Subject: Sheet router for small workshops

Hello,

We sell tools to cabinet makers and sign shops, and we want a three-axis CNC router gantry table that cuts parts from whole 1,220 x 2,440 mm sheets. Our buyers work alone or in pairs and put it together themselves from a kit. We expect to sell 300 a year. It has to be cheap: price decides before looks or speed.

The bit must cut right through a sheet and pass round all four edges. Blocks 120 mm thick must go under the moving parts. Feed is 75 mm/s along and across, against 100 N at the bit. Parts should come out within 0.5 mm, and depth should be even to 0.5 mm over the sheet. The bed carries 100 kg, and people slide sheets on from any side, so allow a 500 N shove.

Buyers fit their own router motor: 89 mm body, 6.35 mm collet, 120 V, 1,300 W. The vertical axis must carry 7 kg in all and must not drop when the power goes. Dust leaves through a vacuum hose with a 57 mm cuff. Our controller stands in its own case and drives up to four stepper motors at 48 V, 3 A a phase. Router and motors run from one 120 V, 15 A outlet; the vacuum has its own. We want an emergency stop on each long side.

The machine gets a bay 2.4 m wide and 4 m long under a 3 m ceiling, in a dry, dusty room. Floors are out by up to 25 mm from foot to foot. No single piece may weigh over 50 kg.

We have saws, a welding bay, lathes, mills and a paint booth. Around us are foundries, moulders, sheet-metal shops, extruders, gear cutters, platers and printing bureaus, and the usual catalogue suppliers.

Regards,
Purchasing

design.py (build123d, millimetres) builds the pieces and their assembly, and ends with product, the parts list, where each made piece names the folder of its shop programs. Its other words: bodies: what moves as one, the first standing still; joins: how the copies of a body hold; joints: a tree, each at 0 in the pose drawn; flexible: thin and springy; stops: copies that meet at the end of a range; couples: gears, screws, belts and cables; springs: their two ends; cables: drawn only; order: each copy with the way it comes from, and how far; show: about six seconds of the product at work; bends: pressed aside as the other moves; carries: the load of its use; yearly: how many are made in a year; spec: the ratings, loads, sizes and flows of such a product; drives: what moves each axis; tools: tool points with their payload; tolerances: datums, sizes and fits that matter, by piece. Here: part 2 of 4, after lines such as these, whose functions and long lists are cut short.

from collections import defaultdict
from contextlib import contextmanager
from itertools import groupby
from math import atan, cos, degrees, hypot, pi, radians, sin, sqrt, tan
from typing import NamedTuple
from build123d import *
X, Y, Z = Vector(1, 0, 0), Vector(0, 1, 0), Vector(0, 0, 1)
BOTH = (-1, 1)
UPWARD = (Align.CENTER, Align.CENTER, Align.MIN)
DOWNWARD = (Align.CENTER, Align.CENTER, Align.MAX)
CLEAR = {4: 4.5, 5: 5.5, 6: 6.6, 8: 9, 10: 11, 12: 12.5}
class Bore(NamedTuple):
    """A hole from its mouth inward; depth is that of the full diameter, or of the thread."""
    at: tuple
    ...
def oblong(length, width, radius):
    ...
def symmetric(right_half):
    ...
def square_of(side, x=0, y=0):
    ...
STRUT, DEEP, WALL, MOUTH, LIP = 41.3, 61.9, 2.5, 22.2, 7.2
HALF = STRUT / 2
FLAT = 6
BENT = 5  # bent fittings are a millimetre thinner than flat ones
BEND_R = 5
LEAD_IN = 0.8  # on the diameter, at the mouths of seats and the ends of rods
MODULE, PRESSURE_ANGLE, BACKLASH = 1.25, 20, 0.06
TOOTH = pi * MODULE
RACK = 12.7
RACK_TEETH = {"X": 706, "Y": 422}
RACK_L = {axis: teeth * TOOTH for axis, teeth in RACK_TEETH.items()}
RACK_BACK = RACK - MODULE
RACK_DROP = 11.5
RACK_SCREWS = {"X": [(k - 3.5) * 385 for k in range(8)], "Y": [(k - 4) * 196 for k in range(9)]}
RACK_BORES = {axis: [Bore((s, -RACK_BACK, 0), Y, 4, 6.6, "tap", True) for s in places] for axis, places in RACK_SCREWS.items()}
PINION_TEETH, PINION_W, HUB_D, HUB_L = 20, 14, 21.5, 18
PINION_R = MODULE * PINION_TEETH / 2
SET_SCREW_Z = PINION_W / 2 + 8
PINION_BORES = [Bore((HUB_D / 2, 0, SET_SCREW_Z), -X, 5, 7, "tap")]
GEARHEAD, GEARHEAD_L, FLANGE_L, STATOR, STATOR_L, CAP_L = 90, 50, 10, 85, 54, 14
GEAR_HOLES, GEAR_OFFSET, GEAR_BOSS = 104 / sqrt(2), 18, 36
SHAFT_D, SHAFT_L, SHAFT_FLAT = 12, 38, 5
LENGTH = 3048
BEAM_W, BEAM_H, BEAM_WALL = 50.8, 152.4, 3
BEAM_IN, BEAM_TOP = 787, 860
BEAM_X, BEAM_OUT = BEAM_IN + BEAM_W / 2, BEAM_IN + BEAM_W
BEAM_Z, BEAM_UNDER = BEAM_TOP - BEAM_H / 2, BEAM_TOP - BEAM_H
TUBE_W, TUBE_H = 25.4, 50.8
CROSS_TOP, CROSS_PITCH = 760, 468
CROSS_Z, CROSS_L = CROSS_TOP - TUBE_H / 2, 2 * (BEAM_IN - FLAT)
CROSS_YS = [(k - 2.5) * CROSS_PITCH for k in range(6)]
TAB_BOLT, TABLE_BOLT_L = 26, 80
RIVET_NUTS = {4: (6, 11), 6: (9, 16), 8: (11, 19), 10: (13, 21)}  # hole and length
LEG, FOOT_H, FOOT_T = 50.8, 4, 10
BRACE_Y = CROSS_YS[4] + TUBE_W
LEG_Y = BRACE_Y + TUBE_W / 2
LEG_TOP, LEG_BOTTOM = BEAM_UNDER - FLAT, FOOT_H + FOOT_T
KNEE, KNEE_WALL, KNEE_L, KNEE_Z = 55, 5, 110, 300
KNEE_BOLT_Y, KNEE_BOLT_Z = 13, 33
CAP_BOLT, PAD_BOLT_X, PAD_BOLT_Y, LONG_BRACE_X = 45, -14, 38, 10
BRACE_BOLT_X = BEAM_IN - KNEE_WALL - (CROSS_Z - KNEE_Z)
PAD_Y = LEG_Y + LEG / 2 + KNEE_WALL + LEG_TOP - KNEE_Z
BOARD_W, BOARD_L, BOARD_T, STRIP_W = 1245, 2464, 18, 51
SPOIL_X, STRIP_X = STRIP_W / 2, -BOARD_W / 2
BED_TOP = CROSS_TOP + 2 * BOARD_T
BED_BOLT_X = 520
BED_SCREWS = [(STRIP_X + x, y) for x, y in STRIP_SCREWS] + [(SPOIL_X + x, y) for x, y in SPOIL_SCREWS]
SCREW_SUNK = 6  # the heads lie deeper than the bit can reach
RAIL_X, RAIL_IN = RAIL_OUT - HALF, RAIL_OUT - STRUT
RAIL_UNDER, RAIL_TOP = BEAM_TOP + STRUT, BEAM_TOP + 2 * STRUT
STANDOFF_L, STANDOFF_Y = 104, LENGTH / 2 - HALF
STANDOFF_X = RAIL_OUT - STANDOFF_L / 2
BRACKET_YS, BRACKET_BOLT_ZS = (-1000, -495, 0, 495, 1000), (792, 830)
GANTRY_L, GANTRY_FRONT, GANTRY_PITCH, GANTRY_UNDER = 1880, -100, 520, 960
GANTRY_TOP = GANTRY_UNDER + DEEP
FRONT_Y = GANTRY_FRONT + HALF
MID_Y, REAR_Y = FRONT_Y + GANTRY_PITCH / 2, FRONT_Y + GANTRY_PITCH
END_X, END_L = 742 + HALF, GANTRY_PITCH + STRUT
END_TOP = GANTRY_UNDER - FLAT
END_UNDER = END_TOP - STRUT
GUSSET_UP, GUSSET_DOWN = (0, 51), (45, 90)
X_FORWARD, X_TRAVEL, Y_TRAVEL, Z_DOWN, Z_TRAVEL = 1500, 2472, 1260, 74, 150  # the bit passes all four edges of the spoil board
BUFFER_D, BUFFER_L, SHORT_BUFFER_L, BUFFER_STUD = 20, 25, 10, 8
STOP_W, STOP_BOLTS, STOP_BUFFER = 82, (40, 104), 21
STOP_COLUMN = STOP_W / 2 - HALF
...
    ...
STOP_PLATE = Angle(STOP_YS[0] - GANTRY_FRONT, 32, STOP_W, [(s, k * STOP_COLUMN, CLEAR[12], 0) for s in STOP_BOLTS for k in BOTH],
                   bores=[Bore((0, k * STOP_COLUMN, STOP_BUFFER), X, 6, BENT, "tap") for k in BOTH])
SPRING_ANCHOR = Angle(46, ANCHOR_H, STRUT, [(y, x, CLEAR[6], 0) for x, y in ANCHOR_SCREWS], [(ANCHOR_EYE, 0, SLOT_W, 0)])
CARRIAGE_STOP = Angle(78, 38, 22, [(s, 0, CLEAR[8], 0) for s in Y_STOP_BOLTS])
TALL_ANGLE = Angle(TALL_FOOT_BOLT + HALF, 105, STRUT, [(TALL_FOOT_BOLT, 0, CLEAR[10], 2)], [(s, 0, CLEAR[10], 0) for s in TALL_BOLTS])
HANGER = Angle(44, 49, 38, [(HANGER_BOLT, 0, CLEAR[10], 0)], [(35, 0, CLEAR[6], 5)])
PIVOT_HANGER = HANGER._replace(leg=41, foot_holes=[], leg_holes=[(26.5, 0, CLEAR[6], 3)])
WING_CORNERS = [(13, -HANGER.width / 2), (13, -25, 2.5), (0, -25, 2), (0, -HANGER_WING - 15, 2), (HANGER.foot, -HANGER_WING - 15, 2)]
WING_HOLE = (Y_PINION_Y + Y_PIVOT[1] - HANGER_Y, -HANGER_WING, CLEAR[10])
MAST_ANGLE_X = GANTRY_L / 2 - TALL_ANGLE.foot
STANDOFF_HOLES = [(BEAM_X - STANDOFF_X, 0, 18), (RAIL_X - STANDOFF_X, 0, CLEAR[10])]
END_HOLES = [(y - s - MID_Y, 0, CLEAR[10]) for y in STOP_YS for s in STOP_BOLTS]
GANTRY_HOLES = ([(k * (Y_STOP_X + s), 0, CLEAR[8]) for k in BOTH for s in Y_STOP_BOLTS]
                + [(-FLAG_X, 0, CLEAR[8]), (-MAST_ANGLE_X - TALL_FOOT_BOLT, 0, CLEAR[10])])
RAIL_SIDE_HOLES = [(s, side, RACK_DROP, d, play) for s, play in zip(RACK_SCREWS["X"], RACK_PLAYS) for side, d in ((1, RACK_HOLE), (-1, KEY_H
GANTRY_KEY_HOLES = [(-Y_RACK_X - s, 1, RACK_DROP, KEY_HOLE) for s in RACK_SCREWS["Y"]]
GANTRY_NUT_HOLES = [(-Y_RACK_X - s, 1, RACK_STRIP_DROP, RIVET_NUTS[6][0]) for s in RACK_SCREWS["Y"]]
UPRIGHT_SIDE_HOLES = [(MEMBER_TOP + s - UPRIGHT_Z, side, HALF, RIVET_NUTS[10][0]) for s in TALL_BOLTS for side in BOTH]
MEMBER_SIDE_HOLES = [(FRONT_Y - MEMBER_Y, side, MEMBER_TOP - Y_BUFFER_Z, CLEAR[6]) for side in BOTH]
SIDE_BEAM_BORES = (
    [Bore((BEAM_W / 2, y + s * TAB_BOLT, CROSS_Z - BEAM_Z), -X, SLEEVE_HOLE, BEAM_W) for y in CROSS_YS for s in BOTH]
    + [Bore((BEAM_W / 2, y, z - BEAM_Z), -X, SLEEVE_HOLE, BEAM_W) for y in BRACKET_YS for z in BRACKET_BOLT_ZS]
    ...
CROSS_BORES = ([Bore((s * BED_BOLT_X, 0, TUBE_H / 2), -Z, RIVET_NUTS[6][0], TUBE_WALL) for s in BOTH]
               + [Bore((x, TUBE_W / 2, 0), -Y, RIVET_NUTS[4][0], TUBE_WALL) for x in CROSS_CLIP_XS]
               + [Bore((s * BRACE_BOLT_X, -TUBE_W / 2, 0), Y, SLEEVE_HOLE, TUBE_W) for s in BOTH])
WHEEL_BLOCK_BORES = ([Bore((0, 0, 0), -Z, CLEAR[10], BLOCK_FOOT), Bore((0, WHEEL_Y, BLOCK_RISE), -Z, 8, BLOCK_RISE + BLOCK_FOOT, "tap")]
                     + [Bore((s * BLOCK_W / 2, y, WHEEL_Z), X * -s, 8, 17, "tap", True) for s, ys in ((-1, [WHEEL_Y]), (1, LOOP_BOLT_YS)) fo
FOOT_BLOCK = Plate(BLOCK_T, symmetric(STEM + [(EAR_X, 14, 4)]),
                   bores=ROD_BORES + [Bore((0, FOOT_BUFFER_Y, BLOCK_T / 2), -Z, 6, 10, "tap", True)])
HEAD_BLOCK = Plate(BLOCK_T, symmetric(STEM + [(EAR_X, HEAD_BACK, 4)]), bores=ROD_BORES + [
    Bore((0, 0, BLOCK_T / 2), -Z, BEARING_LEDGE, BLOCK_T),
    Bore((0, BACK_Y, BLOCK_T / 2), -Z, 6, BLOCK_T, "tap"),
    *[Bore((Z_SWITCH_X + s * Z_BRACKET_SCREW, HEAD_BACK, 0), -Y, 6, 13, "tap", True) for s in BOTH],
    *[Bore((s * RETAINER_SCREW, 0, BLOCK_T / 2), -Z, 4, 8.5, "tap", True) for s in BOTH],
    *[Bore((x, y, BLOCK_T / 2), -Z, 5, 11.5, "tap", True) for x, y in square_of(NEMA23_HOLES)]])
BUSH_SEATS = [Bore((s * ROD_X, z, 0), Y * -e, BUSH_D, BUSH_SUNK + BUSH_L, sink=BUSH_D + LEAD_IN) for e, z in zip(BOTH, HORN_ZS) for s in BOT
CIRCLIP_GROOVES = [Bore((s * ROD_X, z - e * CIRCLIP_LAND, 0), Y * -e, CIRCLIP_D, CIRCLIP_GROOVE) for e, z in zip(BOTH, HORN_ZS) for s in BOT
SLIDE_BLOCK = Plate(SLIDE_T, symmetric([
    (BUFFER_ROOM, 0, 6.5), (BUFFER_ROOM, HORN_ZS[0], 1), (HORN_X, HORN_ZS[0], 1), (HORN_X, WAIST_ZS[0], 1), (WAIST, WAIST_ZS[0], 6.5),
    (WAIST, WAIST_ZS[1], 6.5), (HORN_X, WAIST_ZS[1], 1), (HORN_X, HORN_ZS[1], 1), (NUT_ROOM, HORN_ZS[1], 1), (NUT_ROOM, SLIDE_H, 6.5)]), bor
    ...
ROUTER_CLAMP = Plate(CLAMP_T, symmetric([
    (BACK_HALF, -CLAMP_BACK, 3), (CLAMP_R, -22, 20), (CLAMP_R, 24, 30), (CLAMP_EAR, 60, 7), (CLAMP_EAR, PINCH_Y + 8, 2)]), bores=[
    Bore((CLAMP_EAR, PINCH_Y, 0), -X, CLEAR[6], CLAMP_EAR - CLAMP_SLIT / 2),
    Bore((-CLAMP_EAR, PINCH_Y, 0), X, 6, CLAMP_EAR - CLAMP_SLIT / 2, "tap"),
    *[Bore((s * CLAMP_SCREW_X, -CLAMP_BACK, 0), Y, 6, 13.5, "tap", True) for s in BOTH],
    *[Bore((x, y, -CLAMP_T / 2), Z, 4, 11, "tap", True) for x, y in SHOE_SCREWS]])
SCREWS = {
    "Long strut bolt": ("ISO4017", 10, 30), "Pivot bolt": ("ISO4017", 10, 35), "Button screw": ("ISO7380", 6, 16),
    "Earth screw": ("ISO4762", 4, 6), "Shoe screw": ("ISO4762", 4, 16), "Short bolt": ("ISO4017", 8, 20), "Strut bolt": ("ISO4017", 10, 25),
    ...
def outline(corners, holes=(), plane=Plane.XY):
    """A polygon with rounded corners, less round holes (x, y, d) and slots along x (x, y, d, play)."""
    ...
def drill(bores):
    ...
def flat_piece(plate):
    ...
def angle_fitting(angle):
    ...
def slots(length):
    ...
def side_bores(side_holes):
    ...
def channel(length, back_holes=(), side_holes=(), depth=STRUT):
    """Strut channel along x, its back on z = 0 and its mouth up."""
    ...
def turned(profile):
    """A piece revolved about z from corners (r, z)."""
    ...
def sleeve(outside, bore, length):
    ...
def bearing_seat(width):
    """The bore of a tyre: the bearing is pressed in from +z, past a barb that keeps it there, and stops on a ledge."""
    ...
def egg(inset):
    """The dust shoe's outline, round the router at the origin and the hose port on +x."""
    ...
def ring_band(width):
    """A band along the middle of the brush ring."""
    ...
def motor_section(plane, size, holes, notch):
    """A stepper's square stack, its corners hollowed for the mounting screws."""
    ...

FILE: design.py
def gear_rack(axis):
    """Along x, with the pitch line on y = 0 and a tooth at the origin."""
    slope, root, end = tan(radians(PRESSURE_ANGLE)), 1.25 * MODULE, RACK_L[axis] / 2
    gap = symmetric([(TOOTH / 4 + MODULE * slope, MODULE), (TOOTH / 4 - root * slope, -root)])
    teeth = [((k - 0.5) * TOOTH - end + x, y) for k in range(RACK_TEETH[axis], 0, -1) for x, y in gap]
    with BuildPart() as piece:
        with BuildSketch():
            Polygon((-end, MODULE), (-end, -RACK_BACK), (end, -RACK_BACK), (end, MODULE), *teeth, align=None)
        extrude(amount=RACK / 2, both=True)
        drill(RACK_BORES[axis])
    return piece.part


def make_x_rack():
    return gear_rack("X")


def make_y_rack():
    return gear_rack("Y")


# ---------------------------------------------------------------- made pieces: gantry

def make_rack_strip():
    return flat_piece(RACK_STRIP)


def make_loop_hanger():
    return flat_piece(LOOP_HANGER)


def make_gusset():
    return flat_piece(GUSSET)


def make_stop_plate():
    return angle_fitting(STOP_PLATE)


def make_carriage_stop():
    return angle_fitting(CARRIAGE_STOP)


def make_wheel_block():
    """Its foot lies under the gantry beam, its shoulder against the beam's side."""
    with BuildPart() as piece:
        with BuildSketch(Plane.XY.offset(-BLOCK_FOOT)), Locations((0, (BLOCK_L - HALF) / 2)):
            RectangleRounded(BLOCK_W, BLOCK_L + HALF, 3)
        extrude(amount=BLOCK_FOOT + BLOCK_RISE)
        with BuildSketch(), Locations((0, BLOCK_SHOULDER)):
            Rectangle(BLOCK_W, 2 * BLOCK_SHOULDER, align=(Align.CENTER, Align.MAX))
        extrude(amount=BLOCK_RISE, mode=Mode.SUBTRACT)
        drill(WHEEL_BLOCK_BORES)
    return piece.part


def make_load_wheel():
    with BuildPart() as piece:
        Cylinder(WHEEL_D / 2, WHEEL_W)
        chamfer(piece.edges().filter_by(GeomType.CIRCLE), 1)
        bearing_seat(WHEEL_W)
    return piece.part


def make_guide_roller():
    with BuildPart() as piece:
        with BuildSketch(Plane.XZ):
            with BuildLine():
                crown = ThreePointArc((ROLLER_END / 2, -ROLLER_W / 2), (ROLLER_D / 2, 0), (ROLLER_END / 2, ROLLER_W / 2))
                Polyline(crown @ 1, (0, ROLLER_W / 2), (0, -ROLLER_W / 2), crown @ 0)
            make_face()
        revolve(axis=Axis.Z)
        bearing_seat(ROLLER_W)
    return piece.part


def make_short_spacer():
    return sleeve(*SHORT_SPACER)


def make_long_spacer():
    return sleeve(*LONG_SPACER)


def make_roller_spacer():
    return sleeve(*ROLLER_SPACER)


def make_keeper_sleeve():
    return sleeve(*KEEPER_SLEEVE)


def make_drive_base():
    return flat_piece(DRIVE_BASE)


def make_x_motor_plate():
    return flat_piece(X_MOTOR_PLATE)


def make_spring_anchor():
    return angle_fitting(SPRING_ANCHOR)


def make_pivot_bush():
    bore, spigot, flange, top = CLEAR[10] / 2, (PIVOT_D - PIVOT_PLAY) / 2, PIVOT_FLANGE_D / 2, PIVOT_L + PIVOT_FLANGE
    return turned([(bore, 0), (spigot - 0.5, 0), (spigot, 0.5), (spigot, PIVOT_L), (flange, PIVOT_L),
                   (flange, top - 0.5), (flange - 0.5, top), (bore, top)])


def make_pinion():
    base, root, tip = PINION_R * cos(radians(PRESSURE_ANGLE)), PINION_R - 1.25 * MODULE, PINION_R + MODULE

    def involute(radius):
        roll = sqrt(max(radius / base, 1) ** 2 - 1)
        return roll - atan(roll)

    def flank(radius, side):
        angle = (TOOTH / 2 - BACKLASH) / (2 * PINION_R) + involute(PINION_R) - involute(radius)
        return radius * cos(angle), side * radius * sin(angle)

    with BuildPart() as piece:
        with BuildSketch(mode=Mode.PRIVATE) as tooth:
            with BuildLine():
                for side in BOTH:
                    Polyline((0, 0), flank(base, side))
                    ThreePointArc(flank(base, side), flank(PINION_R, side), flank(tip, side))
                ThreePointArc(flank(tip, -1), (tip, 0), flank(tip, 1))
            make_face()
        with BuildSketch():
            Circle(root)
            with PolarLocations(0, PINION_TEETH):
                add(tooth.sketch)
        extrude(amount=PINION_W / 2, both=True)
        Cylinder(HUB_D / 2, PINION_W / 2 + HUB_L, align=UPWARD)
        with Locations((0, 0, PINION_W / 2 + HUB_L)):
            CounterSinkHole(SHAFT_D / 2, SHAFT_D / 2 + 0.5, counter_sink_angle=90)
        drill(PINION_BORES)
    return piece.part


def make_grommet():
    return flat_piece(GROMMET)


def make_tall_angle():
    return angle_fitting(TALL_ANGLE)


def make_mast():
    """Flat bar along x, rolled toward +z at its top."""
    with BuildPart() as piece:
        with BuildLine(Plane.XZ) as spine:
            Line((0, BENT / 2), (MAST_RISE, BENT / 2))
            bow = CenterArc((MAST_RISE, MAST_R + BENT), MAST_R + BENT / 2, -90, MAST_ARC)
            Line(bow @ 1, bow @ 1 + (bow % 1) * MAST_TIP)
        with BuildSketch(Plane.YZ), Locations((0, BENT / 2)):
            Rectangle(MAST_W, BENT)
        sweep(path=spine.wire())
        drill(MAST_BORES)
    return piece.part


# ---------------------------------------------------------------- made pieces: carriage

def make_right_wheel_bracket():
    """A corner plate with a tab bent down 45 degrees for the wheel's axle."""
    slant = sqrt(0.5)
    tip_y, tip_z = TAB_HOLE_Y + TAB_END * slant, TAB_HOLE_Z - TAB_END * slant
    tab = [(TAB_BEND_Y - 1, 0), (TAB_CORNER_Y - BENT * tan(pi / 8), 0, BEND_R), (tip_y - BENT * slant, tip_z - BENT * slant),
           (tip_y, tip_z), (TAB_CORNER_Y, BENT, BEND_R + BENT), (TAB_BEND_Y - 1, BENT)]
    with BuildPart() as piece:
        extrude(outline(BRACKET_CORNERS, BRACKET_HOLES), BENT, dir=Z)
        extrude(outline(tab, plane=Plane.YZ.offset(SHEAVE_X)), TAB_W / 2, both=True)
        drill([Bore((SHEAVE_X, TAB_HOLE_Y, TAB_HOLE_Z), -Y - Z, TAB_HOLE, BENT)])
    return piece.part


def make_left_wheel_bracket():
    with BuildPart() as piece:
        mirror(make_right_wheel_bracket(), about=Plane.YZ)
    return piece.part


def make_carriage_wheel():
    with BuildPart() as piece:
        Cylinder(SHEAVE_D / 2, SHEAVE_W)
        Torus(SHEAVE_ROOT / 2 + GROOVE_R, GROOVE_R, mode=Mode.SUBTRACT)
        bearing_seat(SHEAVE_W)
    return piece.part


def make_hanger():
    return angle_fitting(HANGER)


def make_pivot_hanger():
    with BuildPart() as piece:
        add(angle_fitting(PIVOT_HANGER))
        extrude(outline(WING_CORNERS + [(HANGER.foot, -10), (WING_CORNERS[0][0], -10)], [WING_HOLE]), BENT, dir=Z)
    return piece.part


def make_y_motor_plate():
    return flat_piece(Y_MOTOR_PLATE)


def make_spring_arm():
    return flat_piece(SPRING_ARM)


def make_motor_spacer():
    return sleeve(*MOTOR_SPACER)


def make_cable_stay():
    with BuildPart() as piece:
        add(flat_piece(CABLE_STAY))
        split(bisect_by=Plane((CABLE_STAY_L / 2, 0, STAY_BEVEL - BENT / 2), z_dir=Z.rotate(Axis.Y, -STAY_BEVEL_ANGLE)))
    return piece.part


def make_bow_clamp():
    return flat_piece(BOW_CLAMP)


# ---------------------------------------------------------------- made pieces: tower and slide

def make_cross_plate():
    return flat_piece(CROSS_PLATE)


def make_tower_stay():
    return flat_piece(TOWER_STAY)


def make_top_strap():
    """A hat section that ties the uprights behind the Z motor; its crown lies on z = 0."""
    side, end, outer = STRAP_W / 2, UPRIGHT_X + HALF, BEND_R + BENT
    hat = symmetric([(side, 0, outer), (side, STRAP_DEPTH - BENT, BEND_R), (end, STRAP_DEPTH - BENT), (end, STRAP_DEPTH),
                     (side - BENT, STRAP_DEPTH, outer), (side - BENT, BENT, BEND_R)])
    with BuildPart() as piece:
        extrude(outline(hat, plane=Plane.XZ), HALF, both=True)
        drill([Bore((s * UPRIGHT_X, 0, STRAP_DEPTH), -Z, CLEAR[12], BENT) for s in BOTH])
    return piece.part


def make_foot_block():
    return flat_piece(FOOT_BLOCK)


def make_head_block():
    with BuildPart() as piece:
        add(flat_piece(HEAD_BLOCK))
        drill([Bore((0, 0, BLOCK_T / 2), -Z, BEARING_D, 2 * BEARING_W - NIP, sink=BEARING_D + LEAD_IN)])  # seat of two 608 bearings
    return piece.part


def make_bearing_retainer():
    return flat_piece(RETAINER)


def make_switch_bracket():
    return flat_piece(SWITCH_BRACKET)


def make_tower_spacer():
    return sleeve(*TOWER_SPACER)


def make_guide_rod():
    with BuildPart() as piece:
        Cylinder(ROD_D / 2, ROD_L, align=UPWARD)
        chamfer(piece.edges().filter_by(GeomType.CIRCLE), LEAD_IN / 2)
    return piece.part


def make_slide_block():
    with BuildPart() as piece:
        add(flat_piece(SLIDE_BLOCK))
        drill(BUSH_SEATS)
        drill(CIRCLIP_GROOVES)
        with PolarLocations(ROD_X, 2):
            Box(HORN_X, 2 * HORN_ZS[1], SEAT_SLIT, align=(Align.MIN, Align.CENTER, Align.CENTER), mode=Mode.SUBTRACT)
    return piece.part


def make_slide_cover():
    return flat_piece(SLIDE_COVER)


def make_slide_plate():
    return flat_piece(SLIDE_PLATE)


def make_router_clamp():
    with BuildPart() as piece:
        add(flat_piece(ROUTER_CLAMP))
        drill([Bore((0, 0, CLAMP_T / 2), -Z, ROUTER_D, CLAMP_T, sink=ROUTER_D + LEAD_IN)])  # for a 3-1/2 inch router motor
        Box(CLAMP_SLIT, 2 * PINCH_Y, CLAMP_T, align=(Align.CENTER, Align.MIN, Align.CENTER), mode=Mode.SUBTRACT)
    return piece.part


def make_dust_shoe():
    with BuildPart() as piece:
        extrude(egg(0), SHOE_T, dir=-Z)
        with Locations((PORT_Y, 0)):
            Cylinder(PORT_D / 2 + PORT_WALL, PORT_H, align=UPWARD)
        with Locations((PORT_Y, 0, PORT_H)), PolarLocations(PORT_D / 2, 6):
            Box(4 * PORT_WALL, 2, PORT_SLIT, align=DOWNWARD, mode=Mode.SUBTRACT)  # the hose clip closes these slits
        drill([Bore((PORT_Y, 0, PORT_H), -Z, PORT_D, PORT_H, sink=PORT_D + 2 * LEAD_IN),  # socket for a 2-1/4 inch hose cuff
               Bore((PORT_Y, 0, 0), -Z, HOSE_BORE, SHOE_T), Bore((0, 0, 0), -Z, ROUTER_D + 1, SHOE_T)])
        drill([Bore((y, -x, 0), -Z, CLEAR[4], SHOE_T) for x, y in SHOE_SCREWS] + [Bore((x, y, 0), -Z, PEG_HOLE, SHOE_T) for x, y in PEGS])
        drill([Bore((x, y, -SHOE_T), Z, MAGNET_D + 2 * GLUE_GAP, MAGNET_H) for x, y in MAGNETS])
    return piece.part


def make_brush_ring():
    with BuildPart() as piece:
        extrude(ring_band(RING), RING, dir=Z)
        extrude(ring_band(BRUSH_BACK_W + 2 * GLUE_GAP), BRUSH_BACK_H, dir=Z, mode=Mode.SUBTRACT)
        with Locations(*[(x, y, RING) for x, y in PEGS]):
            Cylinder(PEG_D / 2, PEG_H, align=UPWARD)
        chamfer(piece.edges().group_by(Axis.Z)[-1], 1)
        drill([Bore((x, y, RING), -Z, MAGNET_D + 2 * GLUE_GAP, MAGNET_H) for x, y in MAGNETS])
    return piece.part


# ---------------------------------------------------------------- bought pieces

def make_rail():
    return channel(LENGTH, side_holes=RAIL_SIDE_HOLES)


def make_standoff():
    return channel(STANDOFF_L, STANDOFF_HOLES)


def make_gantry_beam():
    return channel(GANTRY_L, GANTRY_HOLES, GANTRY_KEY_HOLES + GANTRY_NUT_HOLES, depth=DEEP)


def make_end_member():
    return channel(END_L, END_HOLES)


def make_carriage_member():
    return channel(MEMBER_L, slots(MEMBER_L), MEMBER_SIDE_HOLES)


def make_cross_bar():
    return channel(BAR_L, slots(BAR_L))


def make_upright():
    return channel(UPRIGHT_L, slots(UPRIGHT_L), UPRIGHT_SIDE_HOLES)


def hexagon(across_flats, z=0):
    with BuildSketch(Plane.XY.offset(z)) as sketch:
        RegularPolygon(across_flats / 2, 6, major_radius=False)
    return sketch.sketch

def make_screw(name):
    standard, d, length = SCREWS[name]
    with BuildPart() as piece:
        Cylinder(d / 2, length, align=DOWNWARD)
        chamfer(piece.edges().sort_by(Axis.Z)[0], 0.45 * d if standard == "WOOD" else 0.5)
        if standard == "ISO4017":
            flats, height = {8: (13, 5.3), 10: (16, 6.4)}[d]
            extrude(hexagon(flats), height)
            revolve(outline([(flats / 2, height), (flats, height - 0.4 * flats), (flats, height)], plane=Plane.XZ), Axis.Z, mode=Mode.SUBTRACT)
        elif standard == "ISO4762":
            head, key = {4: (7, 3), 5: (8.5, 4), 6: (10, 5), 8: (13, 6)}[d]
            Cylinder(head / 2, d, align=UPWARD)
            extrude(hexagon(key, d), -0.55 * d, mode=Mode.SUBTRACT)
        elif standard == "ISO7380":
            revolve(outline([(0, 0), (5.25, 0), (5.25, 0.5), (4, 2.3, 3), (2.4, 3.3), (0, 3.3)], plane=Plane.XZ), Axis.Z)
            extrude(hexagon(4, 3.3), -2, mode=Mode.SUBTRACT)
        else:
            head = {"ISO10642": 2.24 * d, "WOOD": 2 * d}.get(standard)
            if head:
                Cone(d / 2, head / 2, (head - d) / 2, align=DOWNWARD)
            extrude(hexagon(4 if standard == "ISO10642" else d / 2), -2.3, mode=Mode.SUBTRACT)
    return piece.part


def make_table_bolt():
    with BuildPart() as piece:
        Cylinder(4, TABLE_BOLT_L, align=DOWNWARD)
        chamfer(piece.edges().sort_by(Axis.Z)[0], 0.5)
        Cylinder(9, 1.6, align=UPWARD)
        extrude(hexagon(13), 8)
    return piece.part


def make_rivet_nut(d):
    """A flush-headed nut whose knurled shank is spread into its hole; the bulge is left out."""
    hole, length = RIVET_NUTS[d]
    return sleeve(hole + 0.04, d, length)


def make_nut(d, flats, height, flange=0):
    with BuildPart() as piece:
        extrude(hexagon(flats), height)
        if flange:
            Cylinder(flange / 2, 1.6, align=UPWARD)
        Hole(d / 2)
    return piece.part


def make_lock_nut():
    with BuildPart() as piece:
        extrude(hexagon(13), 6.8)
        with Locations((0, 0, 6.8)):
            Cone(6.1, 5.2, 2.4, align=UPWARD)
        Hole(4)
    return piece.part


def make_channel_nut():
    """Two corners are rounded, so that it turns under the lips; the other two stop it against the walls."""
    with BuildPart() as piece:
        with BuildSketch():
            Circle(17.5)
            Rectangle(19, 35, mode=Mode.INTERSECT)
            with PolarLocations(0, 2):
                Rectangle(9.5, 17.5, align=Align.MIN)
            Circle(5, mode=Mode.SUBTRACT)
        extrude(amount=8)
        # Its top spring bears on the outside of the lips and keeps it in place until the bolt comes; drawn as a cone
        revolve(outline([(6, 0), (7, 0), (11, -5.8), (12.5, -5.8), (12.5, -6.8), (10.7, -6.8)], plane=Plane.XZ), Axis.Z)
    return piece.part


def make_inner_ring(bearing):
    bore, ring, _, width = bearing
    return sleeve(ring, bore, width)


def make_outer_ring(bearing):
    _, ring, outside, width = bearing
    seal, race, skin = ring / 2 + 0.1, outside / 2 - 1.5, outside / 2
    return turned([(seal, 0.3), (race, 0.3), (race, 0), (skin, 0), (skin, width), (race, width), (race, width - 0.3), (seal, width - 0.3)])


def make_slide_bush():
    bore, skin = (ROD_D + BUSH_PLAY) / 2, BUSH_D / 2
    return turned([(bore, 0), (skin - 0.8, 0), (skin, 0.8), (skin, BUSH_L - 0.8), (skin - 0.8, BUSH_L), (bore, BUSH_L)])


def make_circlip():
    """As it sits in its groove, the gap toward +x; its taper is left out."""
    r, eye_y = CIRCLIP_D / 2, (CIRCLIP_GAP + CIRCLIP_LUG) / 2
    with BuildPart() as piece:
        with BuildSketch():
            Circle(r)
            Circle(r - CIRCLIP_W, mode=Mode.SUBTRACT)
            with Locations(*[(sqrt((r - CIRCLIP_LUG / 2) ** 2 - eye_y ** 2), s * eye_y) for s in BOTH]):
                Circle(CIRCLIP_LUG / 2 - 0.1)
                Circle(CIRCLIP_EYE / 2, mode=Mode.SUBTRACT)
            Rectangle(CIRCLIP_D, CIRCLIP_GAP, align=(Align.MIN, Align.CENTER), mode=Mode.SUBTRACT)
        extrude(amount=CIRCLIP_T)
    return piece.part


def make_levelling_foot():
    with BuildPart() as piece:
        extrude(hexagon(41), FOOT_H)
        Cylinder(5, 55, align=UPWARD)
    return piece.part


def make_buffer(length):
    return turned([(0, -BUFFER_STUD), (3, -BUFFER_STUD), (3, 0), (BUFFER_D / 2, 0), (BUFFER_D / 2, length, 2), (0, length)])


def make_gearhead():
    """The mounting face is z = 0 and the output shaft points down the z axis; the motor stands over +x."""
    with BuildPart() as piece:
        with BuildSketch(), Locations((GEAR_OFFSET, 0)):
            RectangleRounded(GEARHEAD, GEARHEAD, 6)
        extrude(amount=GEARHEAD_L)
        Cylinder(GEAR_BOSS / 2, 3, align=DOWNWARD)
        drill([Bore((0, 0, -3), Z, SHAFT_D + 0.04, 23)])
        drill([Bore((x, y, 0), Z, CLEAR[6], GEARHEAD_L) for x, y in square_of(GEAR_HOLES, x=GEAR_OFFSET)])
    return piece.part


def make_gearhead_shaft():
    with BuildPart() as piece:
        with Locations((0, 0, -SHAFT_L)):
            Cylinder(SHAFT_D / 2 - 0.015, SHAFT_L + 20, align=UPWARD)
        chamfer(piece.edges().sort_by(Axis.Z)[0], 0.5)
        with Locations((SHAFT_FLAT, 0, -SHAFT_L)):
            Box(SHAFT_D, SHAFT_D, 32, align=(Align.MIN, Align.CENTER, Align.MIN), mode=Mode.SUBTRACT)
    return piece.part


def make_stepper_flange():
    with BuildPart() as piece:
        extrude(outline(oblong(GEARHEAD, GEARHEAD, 6), [(x, y, CLEAR[6]) for x, y in square_of(GEAR_HOLES)]), FLANGE_L)
    return piece.part


def make_stepper_stack():
    with BuildPart() as piece:
        extrude(motor_section(Plane.XY, STATOR, GEAR_HOLES, 6.5), STATOR_L)
    return piece.part


def make_stepper_cap():
    with BuildPart() as piece:
        extrude(motor_section(Plane.XY, STATOR, GEAR_HOLES, 6.5), CAP_L)
        chamfer(piece.edges().group_by(Axis.Z)[-1], 1.5)
        drill([Bore((0, 0, CAP_L), -Z, 52, 0.6)] + [Bore((x, y, CAP_L), -Z, 7, 2) for x, y in square_of(50)])
        with Locations(Plane.YZ.offset(STATOR / 2)), Locations((0, CAP_L / 2)):
            Cylinder(5, 5, align=UPWARD)  # the lead's grommet
    return piece.part


def make_drive_spring():
    """From loop centre to loop centre along z; the coils are drawn as rings."""
    mean, wire, coils = (SPRING_D - SPRING_WIRE) / 2, SPRING_WIRE / 2, 24
    pitch = (SPRING_L - 2 * mean + 2 * wire) / coils
    ridges = [(mean + wire * (k % 2), mean - wire + k * pitch / 2) for k in range(2 * coils + 1)]
    with BuildPart() as piece:
        revolve(outline(ridges + [(mean - wire, ridges[-1][1]), (mean - wire, ridges[0][1])], plane=Plane.XZ), Axis.Z)
        for loop, tail in ((0, mean + wire), (SPRING_L, SPRING_L - mean - wire)):
            with Locations((0, 0, loop)):
                Torus(mean, wire, rotation=(90, 0, 0))
            with Locations((0, 0, tail)):
                Box(SPRING_WIRE, 2 * mean - wire, 1.5 * wire)
    return piece.part


def make_z_motor():
    with BuildPart() as piece:
        extrude(outline(oblong(NEMA23, NEMA23, 4), [(x, y, 5.2) for x, y in square_of(NEMA23_HOLES)]), Z_MOTOR_FLANGE)
        extrude(motor_section(Plane.XY, NEMA23 - 1, NEMA23_HOLES, 5.5), Z_MOTOR_L)
        for z in (0, Z_MOTOR_L - 12):
            extrude(motor_section(Plane.XY.offset(z), NEMA23, NEMA23_HOLES, 5.5), 12)  # end caps
        Cylinder(NEMA23_PILOT / 2, 1.6, align=DOWNWARD)
        drill([Bore((0, 0, -1.6), Z, NEMA23_SHAFT + 0.06, 21.6)])
    return piece.part


def make_z_motor_shaft():
    r = NEMA23_SHAFT / 2
    return turned([(0, -20.6), (r - 0.4, -20.6), (r, -20.2), (r, 20), (0, 20)])


def make_coupling():
    """The helical cut is drawn as rings."""
    with BuildPart() as piece:
        add(sleeve(COUPLING_D, NEMA23_SHAFT, COUPLING_L))
        with Locations(*[(0, 0, 9.7 + 2 * k) for k in range(5)]):
            add(sleeve(COUPLING_D + 1, 12, 0.6), mode=Mode.SUBTRACT)
        drill([Bore((7.5, -COUPLING_D / 2, z), Y, 6, 8) for z in (4.5, COUPLING_L - 4.5)])  # heads of the clamp screws
    return piece.part


def make_lead_screw():
    """z = 0 is the top of its bearings; the Acme thread is drawn as rings."""
    crest, root, top = SCREW_D / 2, (SCREW_D - SCREW_LEAD) / 2, -26
    bottom = top - SCREW_TURNS * SCREW_LEAD
    thread = [(crest if k % 2 else root, bottom + k * SCREW_LEAD / 2) for k in range(2 * SCREW_TURNS + 1)]
    journal = [(6, top + 1), (6, -2 * BEARING_W), (4, -2 * BEARING_W), (4, 11), (NEMA23_SHAFT / 2, 11), (NEMA23_SHAFT / 2, 23), (0, 23)]
    return turned([(0, bottom)] + thread + journal)


def make_lead_nut():
    """A three-hole flange and three threaded fingers with ramps at their tips."""
    with BuildPart() as piece:
        with BuildSketch() as flange:
            RegularPolygon(24, 3)
            fillet(flange.vertices(), 4.5)
        extrude(amount=NUT_FLANGE)
        revolve(outline([(0, 0), (10.5, 0), (10.5, 12), (8.5, 12), (8.5, 44), (10, NUT_L), (0, NUT_L)], plane=Plane.XZ), Axis.Z)
        with Locations((0, 0, 16)), PolarLocations(8, 3):
            Box(8, 1.5, NUT_L, align=UPWARD, mode=Mode.SUBTRACT)
        drill([Bore((0, 0, 0), Z, SCREW_D + 0.1, NUT_L)] + [Bore((x, y, 0), Z, CLEAR[4], NUT_FLANGE) for x, y in NUT_HOLES])
    return piece.part


def make_lead_nut_spring():
    return turned([(9.6 + 0.9 * (k % 2), 12 + 1.5 * k) for k in range(15)] + [(8.7, 33), (8.7, 12)])


def make_lead_nut_sleeve():
    return turned([(8.6, 33), (11, 33), (11, 48), (9.25, 48), (8.6, 44)])


def make_router_body():
    r = ROUTER_D / 2
    return turned([(8.05, -8), (20, -8), (24, 0), (r, 0, 3), (r, ROUTER_L), (0, ROUTER_L), (0, 30), (8.05, 30)])


def make_router_cap():
    with BuildPart() as piece:
        Cylinder(ROUTER_D / 2 - 0.5, 55, align=UPWARD)
        fillet(piece.edges().sort_by(Axis.Z)[-1], 8)
        with Locations((0, 0, 55)), PolarLocations(25, 12):
            Box(16, 4, 4, align=DOWNWARD, mode=Mode.SUBTRACT)  # air inlets
        with Locations((0, ROUTER_D / 2, 28)):
            Box(22, 8, 14)  # switch
    return piece.part


def make_router_spindle():
    with BuildPart() as piece:
        Cylinder(8, 60)
        extrude(hexagon(22, -32), 16)  # collet nut
        with Locations((0, 0, -16)), PolarLocations(8.5, 2):
            Box(4, 16, 7, align=UPWARD, mode=Mode.SUBTRACT)  # flats for the second spanner
        drill([Bore((0, 0, -32), Z, 12, 28)])
    return piece.part


def make_collet():
    """As the nut has drawn it shut on a 1/4 inch shank; the taper is left out."""
    with BuildPart() as piece:
        add(sleeve(12, BIT_D - 0.03, 26))
        with PolarLocations(5, 3):
            Box(5, 0.8, 21, align=UPWARD, mode=Mode.SUBTRACT)
    return piece.part


def make_router_bit():
    with BuildPart() as piece:
        Cylinder(BIT_D / 2, 60, align=UPWARD)
        with PolarLocations(0, 2), Locations((1, 0)):
            Box(4, 4, 25, align=Align.MIN, mode=Mode.SUBTRACT)  # two straight flutes
    return piece.part


def make_brush_skirt():
    """The bristles are drawn as a wall."""
    with BuildPart() as piece:
        extrude(ring_band(BRUSH_BACK_W), BRUSH_BACK_H, dir=Z)
        extrude(ring_band(BRISTLES), BRUSH_H, dir=-Z)
    return piece.part


def make_magnet():
    with BuildPart() as piece:
        Cylinder(MAGNET_D / 2, MAGNET_H, align=UPWARD)
    return piece.part


def make_hose_clip():
    r = PORT_D / 2 + PORT_WALL
    with BuildPart() as piece:
        add(sleeve(2 * (r + BAND_T), 2 * r, BAND_W))
        with Locations((r + 5, 0, BAND_W / 2)):
            Box(9.6, 18, BAND_W + 3)  # worm housing
        with BuildSketch(Plane.XZ), Locations((r + 5.5, BAND_W / 2)):
            RegularPolygon(3.5, 6, major_radius=False)
        extrude(amount=16)
    return piece.part


def make_cable_bow_end():
    """One clamped end of the strip; the span between the two bends with the carriage and is drawn with the cables."""
    with BuildPart() as piece:
        extrude(outline([(-BOW_GRIP, -MAST_W / 2), (BOW_STUB, -MAST_W / 2), (BOW_STUB, MAST_W / 2), (-BOW_GRIP, MAST_W / 2)], BOW_HOLES), BOW_T, dir=Z)
    return piece.part


def hose_sections(runs, way):
    """Planes at half a rib's pitch along runs (length, turn) that start at the origin and head along z."""
    point, heading, planes = Vector(), 0, []
    for length, turn in runs:
        count = 2 * round(length / HOSE_PITCH)
        for _ in range(count):
            heading += radians(turn) / count
            along = Vector(-way * sin(heading), 0, cos(heading))
            point += along * (way * length / count)
            planes.append(Plane(point, x_dir=Y, z_dir=along))
    return planes


def make_dust_hose():
    planes = hose_sections(HOSE_TAIL, -1)[::-1] + [Plane((0, 0, 0), x_dir=Y, z_dir=Z)] + hose_sections(HOSE_LOOP, 1)
    cuff = [CUFF_D] * 6 + [HOSE_D + 2] * 9
    sizes = cuff + [(HOSE_ROOT, HOSE_D)[k % 2] for k in range(len(planes) - 2 * len(cuff))] + cuff[::-1]
    with BuildPart() as piece:
        add(Solid.make_loft([Wire.make_circle(d / 2, plane) for d, plane in zip(sizes, planes)], ruled=True), clean=False)
        bore = [planes[0].offset(-1)] + planes[6:-6:6] + [planes[-1].offset(1)]
        add(Solid.make_loft([Wire.make_circle(HOSE_BORE / 2, plane) for plane in bore], ruled=True), clean=False, mode=Mode.SUBTRACT)
    return piece.part


def make_hose_strap():
    """A band round the mast, at the origin, its leads and the hose beside it."""
    with BuildPart() as piece:
        on_hose = Pos(HOSE_OFFSET[0], -HOSE_OFFSET[1]) * Rot(0, HOSE_AT, 0) * Rot(0, 0, HOSE_SKEW) * Rot(0, -HOSE_AT, 0)
        for grow, width, mode in ((3, HOSE_STRAP_W, Mode.ADD), (0, 2 * HOSE_STRAP_W, Mode.SUBTRACT)):
            with Locations((5.5, 0)):
                Box(BENT + 12.2 + 2 * grow, MAST_W + 2 * grow, width, mode=mode)
            with Locations(on_hose):
                Cylinder(HOSE_D / 2 - 0.3 + grow, width, mode=mode)
    return piece.part


def make_binding(bar, width, head=True):
    """A cable tie, or tape, round a flat bar at the origin and the leads on its +x face."""
    with BuildPart() as piece:
        with BuildSketch(), Locations((5.5, 0)):
            RectangleRounded(bar + 13.4, MAST_W + 2.4, 1.2)
            Rectangle(bar + 11, MAST_W, mode=Mode.SUBTRACT)
            if head:
                with Locations((0, MAST_W / 2 + 3)):
                    Rectangle(6, 5)
        extrude(amount=width / 2, both=True)
    return piece.part


def make_home_switch():
    return turned([(0, 0), (5.5, 0), (6, 0.4), (6, SWITCH_L - 0.5), (5.5, SWITCH_L), (0, SWITCH_L)])


def make_switch_plug():
    """An angled M12 plug: its coupling nut stands on z = 0, and its lead leaves along x."""
    with BuildPart() as piece:
        Cylinder(7.3, 11, align=UPWARD)
        Cylinder(6.5, SWITCH_PLUG_H + 6, align=UPWARD)
        with Locations(Plane((0, 0, SWITCH_PLUG_H), z_dir=X)):
            Cylinder(4.5, SWITCH_PLUG_ARM, align=UPWARD)
        drill([Bore((0, 0, 0), Z, 12, SWITCH_PLUG_THREAD + 2)])
    return piece.part


def make_socket(poles):
    """A keyed round panel socket: mouth up, flange on z = 0, thread and back shell below."""
    r = SOCKET_D / 2
    with BuildPart() as piece:
        revolve(outline([(0, -SOCKET_L), (11, -SOCKET_L), (12.5, -15), (r, -15), (r, 0), (r + 4, 0), (r + 4, 3), (r, 3), (r, 16),
                         (r - 2, 16), (r - 2, 4), (0, 4)], plane=Plane.XZ), Axis.Z)
        with Locations((0, 0, 4)):
            with PolarLocations(8, poles):
                Cylinder(0.8, 9, align=UPWARD)
            with Locations((r - 2, 0)):
                Box(2.4, 2.4, 12, align=UPWARD)
    return piece.part


def make_lock_washer():
    with BuildPart() as piece:
        add(sleeve(8, 4.3, LOCK_WASHER))
        with PolarLocations(4, 10):
            Box(1.8, 0.8, LOCK_WASHER, align=UPWARD, mode=Mode.SUBTRACT)
    return piece.part


def make_earth_lug():
    """A ring tongue, its crimp barrel along x."""
    with BuildPart() as piece:
        with BuildSketch():
            Circle(4.25)
            Rectangle(LUG_L - 6, 4, align=(Align.MIN, Align.CENTER))
            Circle(2.15, mode=Mode.SUBTRACT)
        extrude(amount=LUG_T)
        with BuildSketch(Plane.YZ.offset(LUG_L)), Locations((0, LUG_R)):
            Circle(LUG_R)
            Circle(EARTH_WIRE / 2, mode=Mode.SUBTRACT)
        extrude(amount=-10)
    return piece.part


def make_plug(name):
    """A keyed plug and its socket with their cord grips, mated and drawn as one."""
    size, length = PLUGS[name]
    half = [(0, 0), (0.3 * size, 0), (0.42 * size, 0.15 * length), (0.42 * size, 0.4 * length), (size / 2, 0.4 * length)]
    return turned(half + [(r, length - z) for r, z in reversed(half)])


def make_plug_clip(name):
    """A pad on z = 0 with an open ring along x."""
    size = PLUGS[name][0]
    with BuildPart() as piece:
        Box(12, 20, 2.4, align=UPWARD)
        with BuildSketch(Plane.YZ), Locations((0, size / 2 + PLUG_OFF)):
            Circle(0.42 * size + 1.5)
            Circle(0.42 * size, mode=Mode.SUBTRACT)
            Rectangle(0.65 * size, size, align=(Align.CENTER, Align.MIN), mode=Mode.SUBTRACT)
        extrude(amount=6, both=True)
    return piece.part


def make_clip(clip):
    """A P-clip; the lead runs along y."""
    half = clip.width / 2
    with BuildPart() as piece:
        extrude(outline([(-half, -half, 3), (clip.reach, -half), (clip.reach, half), (-half, half, 3)], [(0, 0, CLEAR[clip.screw])]), clip.thick, dir=Z)
        with Locations((clip.reach, 0, clip.r)):
            Cylinder(clip.r - 0.1, clip.width, rotation=(90, 0, 0))
            Cylinder(clip.bore / 2, clip.width, rotation=(90, 0, 0), mode=Mode.SUBTRACT)
    return piece.part


def make_stop_box():
    with BuildPart() as piece:
        ears = outline(oblong(2 * BUTTON_SCREW + 12, 20, 4), [(s * BUTTON_SCREW, 0, CLEAR[4]) for s in BOTH])
        extrude(Pos(0, BUTTON_DROP) * ears, BUTTON_EAR)
        extrude(outline(oblong(BUTTON_BOX, BUTTON_BOX, 6)), 52)
    return piece.part


def make_emergency_stop_button():
    return turned([(0, 52), (14, 52), (14, 66), (20, 66), (20, 78, 7), (0, 80)])


# ---------------------------------------------------------------- putting it together

PLACES, BODIES, IDLERS, LUGS, GUARDS, BOW_ENDS = defaultdict(list), defaultdict(list), {}, {}, {}, {}
JOINS, JOINTS, COUPLES, STOPS, SPRINGS, STEPS = [], [], [], [], [], [[]]


def at(point, z_dir=Z, x_dir=None):
    if x_dir is None:
        x_dir = Z.cross(z_dir) if z_dir.X else X
    return Plane(Vector(point), x_dir=x_dir, z_dir=z_dir).location


def lay(point, x_dir=X, y_dir=Y):
    return at(point, x_dir.cross(y_dir), x_dir)


def copy_of(piece, body, place):
    PLACES[piece].append(place)
    BODIES[body].append(f"{piece}-{len(PLACES[piece])}")
    return BODIES[body][-1]


def step(names, *moves, **how):
    """The next step of assembly; the moves lead from the final place outward."""
    way = {"path": list(moves)} if len(moves) > 1 else {"from": moves[0].normalized(), "travel": moves[0].length} if moves else {}
    STEPS[-1].append({"put": names, **way, **how})


def put(piece, body, place, *moves, **how):
    name = copy_of(piece, body, place)
    step([name], *moves, **how)
    return name


@contextmanager
def aside(name, *moves):
    """What is put within is built aside, and then goes in as one."""
    STEPS.append([])
    yield
    steps = STEPS.pop()
    STEPS[-1].append({"group": name, "steps": steps})
    step(["@" + name], *moves)


def screw(piece, body, point, out, *then):
    """A screw whose head bears at the point and looks out."""
    return put(piece, body, at(point, out), out * (SCREWS[piece][2] + 4), *then)


def through_bolt(point, out, grip):
    """A table bolt with its crush sleeve and nut."""
    put("Crush sleeve", "table", at(point, -out), out * 60)
    put("Table bolt", "table", at(point, out), out * (TABLE_BOLT_L + 4))
    put("Flange nut M8", "table", at(point - out * grip, -out), out * -60)


def rivet_nuts(d, tube, bores, body="table"):
    """Sets a rivet nut in each hole of its size in the tube that was put last."""
    place = PLACES[tube.rsplit("-", 1)[0]][-1]
    for hole in bores:
        if hole.d == RIVET_NUTS[d][0]:
            seat = place * at(hole.at, hole.along)
            JOINS.append([put(f"Rivet nut M{d}", body, seat, Plane(seat).z_dir * -30), tube, "crimp"])  # pulled up from one side


def bolted(piece, body, point, out, grip):
    """A bolt, and a flange nut behind the grip."""
    _, d, length = SCREWS[piece]
    screw(piece, body, point, out)
    put(f"Flange nut M{d}", body, at(point - out * grip, -out), out * -(length + DEEP - grip))


def channel_nuts(body, points, out, along):
    """Spring nuts under the lips at these points of a channel's mouth."""
    for point in points:
        put("Channel nut", body, at(point - out * LIP, -out, along), out * 30, turn={"at": point, "axis": out, "angle": 90})


def strut_fitting(piece, body, place, points, out, along, grip):
    """A fitting bolted over a channel's mouth."""
    channel_nuts(body, points, out, along)
    name = put(piece, body, place, out * 60)
    for point in points:
        put("Long strut bolt" if grip > FLAT else "Strut bolt", body, at(point + out * grip, out, along), out * 70)
    return name


def hinge(name, on, point, axis, **more):
    JOINTS.append({"name": name, "type": "hinge", "on": on, "moves": name, "at": point, "axis": axis, **more})


def bearing(size, inner_body, outer_body, place, *moves):
    rings = [copy_of(f"Inner ring {size}", inner_body, place), copy_of(f"Outer ring {size}", outer_body, place)]
    step(rings, *moves)
    return rings


def rolls(name, spin, axis, contact):
    """Notes an idler's degrees for each millimetre of the axis; contact leads from its centre to its track."""
    IDLERS[name] = axis, -degrees(spin.cross(contact).dot({"X": Y, "Y": X}[axis]) / contact.length ** 2)


def wheel(name, tyre, body, seat, out, spacer, axle, axis, contact):
    """A tyre on its bearing, held off the seat by a spacer."""
    length = {"Short spacer": SHORT_SPACER, "Long spacer": LONG_SPACER, "Roller spacer": ROLLER_SPACER}[spacer][2]
    centre = seat + out * (length + BEARING_W / 2)
    put(spacer, body, at(seat, out), out * 30)
    with aside(name, out * 30):
        rim = put(tyre, name, at(centre, out))
        _, outer = bearing(608, body, name, at(centre - out * (BEARING_W / 2), out), out * 30)
    screw(axle, body, centre + out * (BEARING_W / 2), out)
    JOINS.append([outer, rim, "press"])
    hinge(name, body, centre, out)
    rolls(name, out, axis, contact)


def fit_rack(axis, body, middle, along, teeth):
    """A rack on a rail's side or on its strip, by the middle of its pitch line."""
    put(f"{axis} rack", body, lay(middle, along, teeth), teeth * 30)
    for s in RACK_SCREWS[axis]:
        put("Rack screw", body, at(middle + along * s - teeth * (RACK_BACK + WALL), -teeth), teeth * -60)


def geared_drive(name, axis, face, offset, lead, mesh, rack, rack_middle, along):
    """A geared stepper with its pinion. face: its shaft on the mounting face; mesh: the pitch point."""
    plate, shaft = name + " motor plate", name + " pinion"
    centre = Vector(face.X, face.Y, mesh.Z)
    phase = (TOOTH / 2 - (centre - rack_middle).dot(along) % TOOTH) / PINION_R
    tooth = (mesh - centre).normalized() * cos(phase) + along * sin(phase)
    middle = face + offset * GEAR_OFFSET + Z * GEARHEAD_L
    with aside(name + " motor", Z * 150):
        step([copy_of("Gearhead", plate, at(face, Z, offset)), copy_of("Gearhead shaft", shaft, at(face, Z, tooth)),
              copy_of("Stepper flange", plate, at(middle)), copy_of("Stepper stack", plate, at(middle + Z * FLANGE_L)),
              copy_of("Stepper cap", plate, at(middle + Z * (FLANGE_L + STATOR_L), Z, lead))])
        pinion = put("Pinion", shaft, at(centre, Z, tooth), Z * -50)
        screw("Set screw", shaft, centre + Z * SET_SCREW_Z + tooth * (SHAFT_FLAT + SCREWS["Set screw"][2]), tooth)
    for x, y in square_of(GEAR_HOLES):
        put(f"{axis} motor screw", plate, at(middle + (x, y, FLANGE_L)), Z * 150)
    hinge(shaft, plate, centre, Z)
    ratio = degrees(1 / PINION_R) * along.cross((mesh - centre).normalized()).Z
    COUPLES.append({"follows": shaft, "drive": axis, "ratio": ratio, "between": [pinion, rack]})
    return pinion


def drive_spring(body, anchor, plate, hook):
    along = (hook - anchor).normalized()
    spring = put("Drive spring", body, at(anchor, along, along.cross(Z).cross(along)), in_place="opened")  # stretched and hooked in
    SPRINGS.append({"copy": spring, "from": [body, anchor], "to": [plate, hook]})


def home_switch(body, tip, back, reach, wall):
    """An inductive switch that steel passes sideways; a nut on each side of its wall sets the gap."""
    put("Home switch", body, at(tip, back), back * 70)
    put("Switch nut", body, at(tip + back * (reach + wall), back), back * 70)
    put("Switch nut", body, at(tip + back * reach, -back), back * -60)


def earth_point(body, point, out, lead, name=None, stud="Earth screw"):
    """A lug on a toothed washer that bites through the coat, under a screw of its own; notes where its wire ends."""
    put("Lock washer", body, at(point, out), out * 12)
    put("Earth lug", body, at(point + out * LOCK_WASHER, out, lead), out * 12)
    screw(stud, body, point + out * (LOCK_WASHER + LUG_T), out)
    LUGS[name or body] = [[body, point + out * (LOCK_WASHER + LUG_R) + lead * LUG_L, lead]]


SIDE, END = {-1: "left", 1: "right"}, {-1: "front", 1: "rear"}
NUMBER = {-1: 1, 1: 2}


def build_table():
    body = "table"
    for s in BOTH:
        beam = put("Side beam", body, lay((s * BEAM_X, 0, BEAM_Z), X * s, Y * s), X * s * 100)
        rivet_nuts(8, beam, SIDE_BEAM_BORES)
        rivet_nuts(4, beam, SIDE_BEAM_BORES)
    for k, y in enumerate(CROSS_YS, 1):
        with aside(f"cross member {k}", Z * 200):
            member = put("Cross member", body, at((0, y, CROSS_Z)))
            for s in BOTH:
                tab = put("End tab", body, lay((s * (BEAM_IN - FLAT / 2), y, CROSS_Z), Y, Z), X * s * 20)
                JOINS.append([tab, member, "weld"])  # all welds are MIG fillets
            rivet_nuts(6, member, CROSS_BORES)
            if y == CROSS_YS[CLIPPED_MEMBER]:
                rivet_nuts(4, member, CROSS_BORES)
        for s in BOTH:
            for e in BOTH:
                through_bolt(Vector(s * BEAM_OUT, y + e * TAB_BOLT, CROSS_Z), X * s, BEAM_W + FLAT)
    for s in BOTH:
        for e in BOTH:
            foot = Vector(s * BEAM_X, e * LEG_Y, 0)
            with aside(f"{END[e]} {SIDE[s]} leg", X * s * 100):
                leg = put("Leg", body, lay(foot + Z * LEG_BOTTOM, X * e, Y * e))
                JOINS.append([put("Leg cap", body, at(foot + Z * (LEG_TOP + FLAT / 2)), Z * 20), leg, "weld"])
                JOINS.append([put("Foot plate", body, at(foot + Z * (FOOT_H + FOOT_T / 2)), Z * -20), leg, "weld"])
                put("Levelling foot", body, at(foot), Z * -70)
            for k in BOTH:
                screw("Short bolt", body, foot + (0, k * CAP_BOLT, LEG_TOP), -Z)
            heel = Vector(s * (BEAM_IN - KNEE_WALL), e * (LEG_Y + LEG / 2 + KNEE_WALL), KNEE_Z)
            with aside(f"{END[e]} {SIDE[s]} knee", Z * -100, Y * e * 100):
                knee = put("Knee angle", body, lay(heel, X * s, Y * -e))
                across = put("Cross brace", body, lay((heel.X, e * BRACE_Y, KNEE_Z), Z - X * s, -Z - X * s), X * -s * 30)
                along = put("Long brace", body, lay((s * (BEAM_X + LONG_BRACE_X), heel.Y, KNEE_Z), Y * e + Z, Y * e - Z), Y * e * 30)
                pad = put("Brace pad", body, lay((s * BEAM_X, e * PAD_Y, LEG_TOP + FLAT / 2), X * s, Y), Z * 20)
                JOINS.extend([[across, knee, "weld"], [along, knee, "weld"], [pad, along, "weld"]])
            for k in BOTH:
                through_bolt(Vector(s * BEAM_OUT, e * (LEG_Y + KNEE_BOLT_Y), KNEE_Z + k * KNEE_BOLT_Z), X * s, LEG + KNEE_WALL)
                screw("Short bolt", body, Vector(s * (BEAM_X + PAD_BOLT_X), e * PAD_Y + k * PAD_BOLT_Y, LEG_TOP), -Z)
            through_bolt(Vector(s * BRACE_BOLT_X, e * LEG_Y, CROSS_Z), Y * e, 2 * TUBE_W)


def x_pitch_point(side, y):
    return Vector(side * (RAIL_IN - RACK_BACK), y, RAIL_TOP - RACK_DROP)


def y_pitch_point(x):
    return Vector(x, FRONT_Y + HALF + WALL + RACK_BACK, GANTRY_TOP - RACK_DROP)


def build_rails():
    body = "table"
    for s in BOTH:
        with aside(f"{SIDE[s]} rail", Z * 150):
            put("Rail", body, at((s * RAIL_X, 0, RAIL_TOP), -Z, Y * -s))
            fit_rack("X", body, x_pitch_point(s, 0), Y, X * -s)
            for e in BOTH:
                strut_fitting("Standoff", body, at((s * STANDOFF_X, e * STANDOFF_Y, RAIL_UNDER), -Z, X * s),
                              [Vector(s * RAIL_X, e * STANDOFF_Y, RAIL_UNDER)], -Z, Y, WALL)
            for y in BRACKET_YS:
                strut_fitting("Rail bracket", body, at((s * BEAM_OUT, y, RAIL_UNDER), -Z, X * s),
                              [Vector(s * RAIL_X, y, RAIL_UNDER)], -Z, Y, BENT)
        for e in BOTH:
            lips = Vector(s * BEAM_X, e * STANDOFF_Y, BEAM_TOP + LIP)
            put("Standoff plate", body, at(lips + Z * (STANDOFF_PLATE.thick / 2)), X * -s * 60)
            put("Standoff screw", body, at(lips + Z * STANDOFF_PLATE.thick), Z * 70)
        for y in BRACKET_YS:
            for z in BRACKET_BOLT_ZS:
                through_bolt(Vector(s * BEAM_IN, y, z), X * -s, BEAM_W + BENT)


def build_bed():
    body = "table"
    put("Base board", body, at((0, 0, CROSS_TOP)), Z * 250)
    for y in CROSS_YS:
        for s in BOTH:
            screw("Bed bolt", body, (s * BED_BOLT_X, y, CROSS_TOP + BOARD_T), Z)
    put("Spoil board", body, at((SPOIL_X, 0, CROSS_TOP + BOARD_T)), Z * 250)
    put("Edge strip", body, at((STRIP_X, 0, CROSS_TOP + BOARD_T)), Z * 250)
    for x, y in BED_SCREWS:
        screw("Wood screw", body, (x, y, BED_TOP - SCREW_SUNK), Z, Z * SCREW_SUNK)


def loop_guard(body, seat):
    """A guard in its clip, ahead of the clip's bolt; notes the top of its axis."""
    eye = seat + (LOOP_CLIP.r, -LOOP_CLIP.reach, 0)
    with aside(body + " guard", X * 60):
        guard = put("Bend guard", body, at(eye + Z * GUARD_RISE, -Z))
        JOINS.append([put("Loop clip", body, at(seat, X, -Y), Z * 40), guard, "clamp"])
    GUARDS[body] = eye + Z * GUARD_RISE


def lead_clip(point, out):
    put("Cable clip", "table", at(point, out, -Z), out * 20)
    screw("Small screw", "table", Vector(point) + out * LEAD_CLIP.thick, out)


def build_sockets():
    body, heel = "table", Vector(BEAM_OUT, SOCKET_Y, SOCKET_Z)
    put("Socket bracket", body, at(heel, X, -Y), X * 100)
    for z in SOCKET_BOLT_ZS:
        screw("Short bolt", body, heel + (BENT, -SOCKET_BOLT, z), X)
    for name, z in EARTH_ZS.items():
        earth_point(body, heel + (BENT, -SOCKET_BOLT, z), X, -Y, name)
    for k, name in enumerate(SOCKETS, -1):
        seat = heel + (SOCKET_OUT, 0, k * SOCKET_PITCH)
        put(name + " socket", body, at(seat, Y), Y * 60)
        put("Socket nut", body, at(seat - Y * BENT, -Y), Y * -42, X * 60)
    seat = Vector(BEAM_OUT, LOOP_END_Y, LOOP_END_Z)
    loop_guard(body, seat)
    screw("Short bolt", body, seat + X * LOOP_CLIP.thick, X)


def build_stop_buttons():
    body = "table"
    for s in BOTH:
        out, seat = X * s, Vector(s * BEAM_OUT, s * BUTTON_Y, BUTTON_Z)
        step([copy_of(name, body, at(seat - Z * BUTTON_DROP, out, Y * s)) for name in ("Stop box", "Emergency stop button")], out * 100)
        for e in BOTH:
            ear = seat + out * BUTTON_EAR + Y * (e * BUTTON_SCREW)
            put("Lock washer", body, at(ear, out), out * 60)
            screw("Box screw", body, ear + out * LOCK_WASHER, out)
        for y in CLIP_YS:
            lead_clip((s * BEAM_OUT, s * y, CLIP_Z), out)
    for x in CROSS_CLIP_XS:
        lead_clip((x, CROSS_YS[CLIPPED_MEMBER] + TUBE_W / 2, CROSS_Z), Y)

def build_gantry_beam(e):
    """One beam with all that is bolted to it; e is -1 for the front one."""
    body, y, inward = "gantry", MID_Y + e * GANTRY_PITCH / 2, Y * -e
    beam = put("Gantry beam", body, at((0, y, GANTRY_TOP), -Z, -X))
    if e < 0:
        for s in BOTH:
            put("Carriage stop", body, at((s * Y_STOP_X, y, GANTRY_TOP), Z, X * s), Z * 30)
            for along in Y_STOP_BOLTS:
                bolted("Short bolt", body, Vector(s * (Y_STOP_X + along), y, GANTRY_TOP + BENT), Z, BENT + WALL)
        put("Tall angle", body, at((MAST_ANGLE_X, y, GANTRY_TOP)), Z * 30)
        bolted("Strut bolt", body, Vector(MAST_ANGLE_X + TALL_FOOT_BOLT, y, GANTRY_TOP + BENT), Z, BENT + WALL)
        rivet_nuts(6, beam, side_bores(GANTRY_NUT_HOLES), body)
        with aside("Y rack on its strip", Y * 30):
            put("Rack strip", body, lay((Y_RACK_X, y + HALF + WALL / 2, GANTRY_TOP - RACK_DROP), X, Z))
            fit_rack("Y", body, y_pitch_point(Y_RACK_X), X, Y)
        for along in RACK_SCREWS["Y"]:
            screw("Button screw", body, (Y_RACK_X + along, y + HALF + WALL, GANTRY_TOP - RACK_STRIP_DROP), Y)
    else:
        bolted("Short bolt", body, Vector(FLAG_X, y, GANTRY_TOP), Z, WALL)  # its head trips the Y home switch
    for s in BOTH:
        strut_fitting("Gusset", body, lay((s * END_X, y, GANTRY_UNDER - FLAT / 2), X * -s, inward),
                      [Vector(s * (END_X - x), y, GANTRY_UNDER) for x in GUSSET_UP], -Z, X, FLAT)
        seat = Vector(s * BLOCK_X, y, GANTRY_UNDER)
        strut_fitting("Wheel block", body, lay(seat, X * -e, inward), [seat], -Z, X, BLOCK_FOOT)
        corner = f"{END[e]} {SIDE[s]}"
        wheel(corner + " load wheel", "Load wheel", body, seat + (-s * BLOCK_W / 2, -e * WHEEL_Y, WHEEL_Z), X * -s,
              "Short spacer", "Wheel axle", "X", Z * (-WHEEL_D / 2))
        wheel(corner + " guide roller", "Guide roller", body, seat + (0, -e * WHEEL_Y, -BLOCK_FOOT), -Z,
              "Roller spacer", "Roller axle", "X", X * (-s * ROLLER_D / 2))


def build_end_member(s):
    body = "gantry"
    put("End member", body, at((s * END_X, MID_Y, END_UNDER), Z, Y))
    outer = s * (END_X + 2 * STOP_COLUMN)
    for e, y in zip(BOTH, STOP_YS):
        put("Stop plate", body, at((s * (END_X + STOP_COLUMN), y, END_UNDER), -Z, -Y), Z * -30)
        for along in STOP_BOLTS:
            bolted("Strut bolt", body, Vector(s * END_X, y - along, END_UNDER - BENT), -Z, BENT + WALL)
        buffer = put("Buffer", body, at((outer, y - BENT * (e < 0), END_UNDER - STOP_BUFFER), Y * e), Y * e * 15, Z * -40)
        STOPS.append({"joint": "X", "at": X_TRAVEL * (e > 0) - X_FORWARD, "between": [buffer, f"Standoff-{s + 1 + NUMBER[e]}"]})
    home_switch(body, Vector(outer, STOP_YS[0] - STOP_BOLTS[0], RAIL_UNDER + SWITCH_GAP), Z, END_UNDER - BENT - RAIL_UNDER - SWITCH_GAP, BENT)
    channel_nuts(body, gusset_points(s), Z, Y)


def gusset_points(s):
    return [Vector(s * END_X, MID_Y + e * (GANTRY_PITCH / 2 - y), END_TOP) for e in BOTH for y in GUSSET_DOWN]


def build_gantry():
    with aside("gantry frame", Z * 200):
        build_gantry_beam(-1)
        for s in BOTH:
            with aside(f"{SIDE[s]} end member", Z * -100):
                build_end_member(s)
        with aside("rear beam", Z * 100):
            build_gantry_beam(1)
        for point in gusset_points(-1) + gusset_points(1):
            screw("Strut bolt", "gantry", point + Z * FLAT, Z)
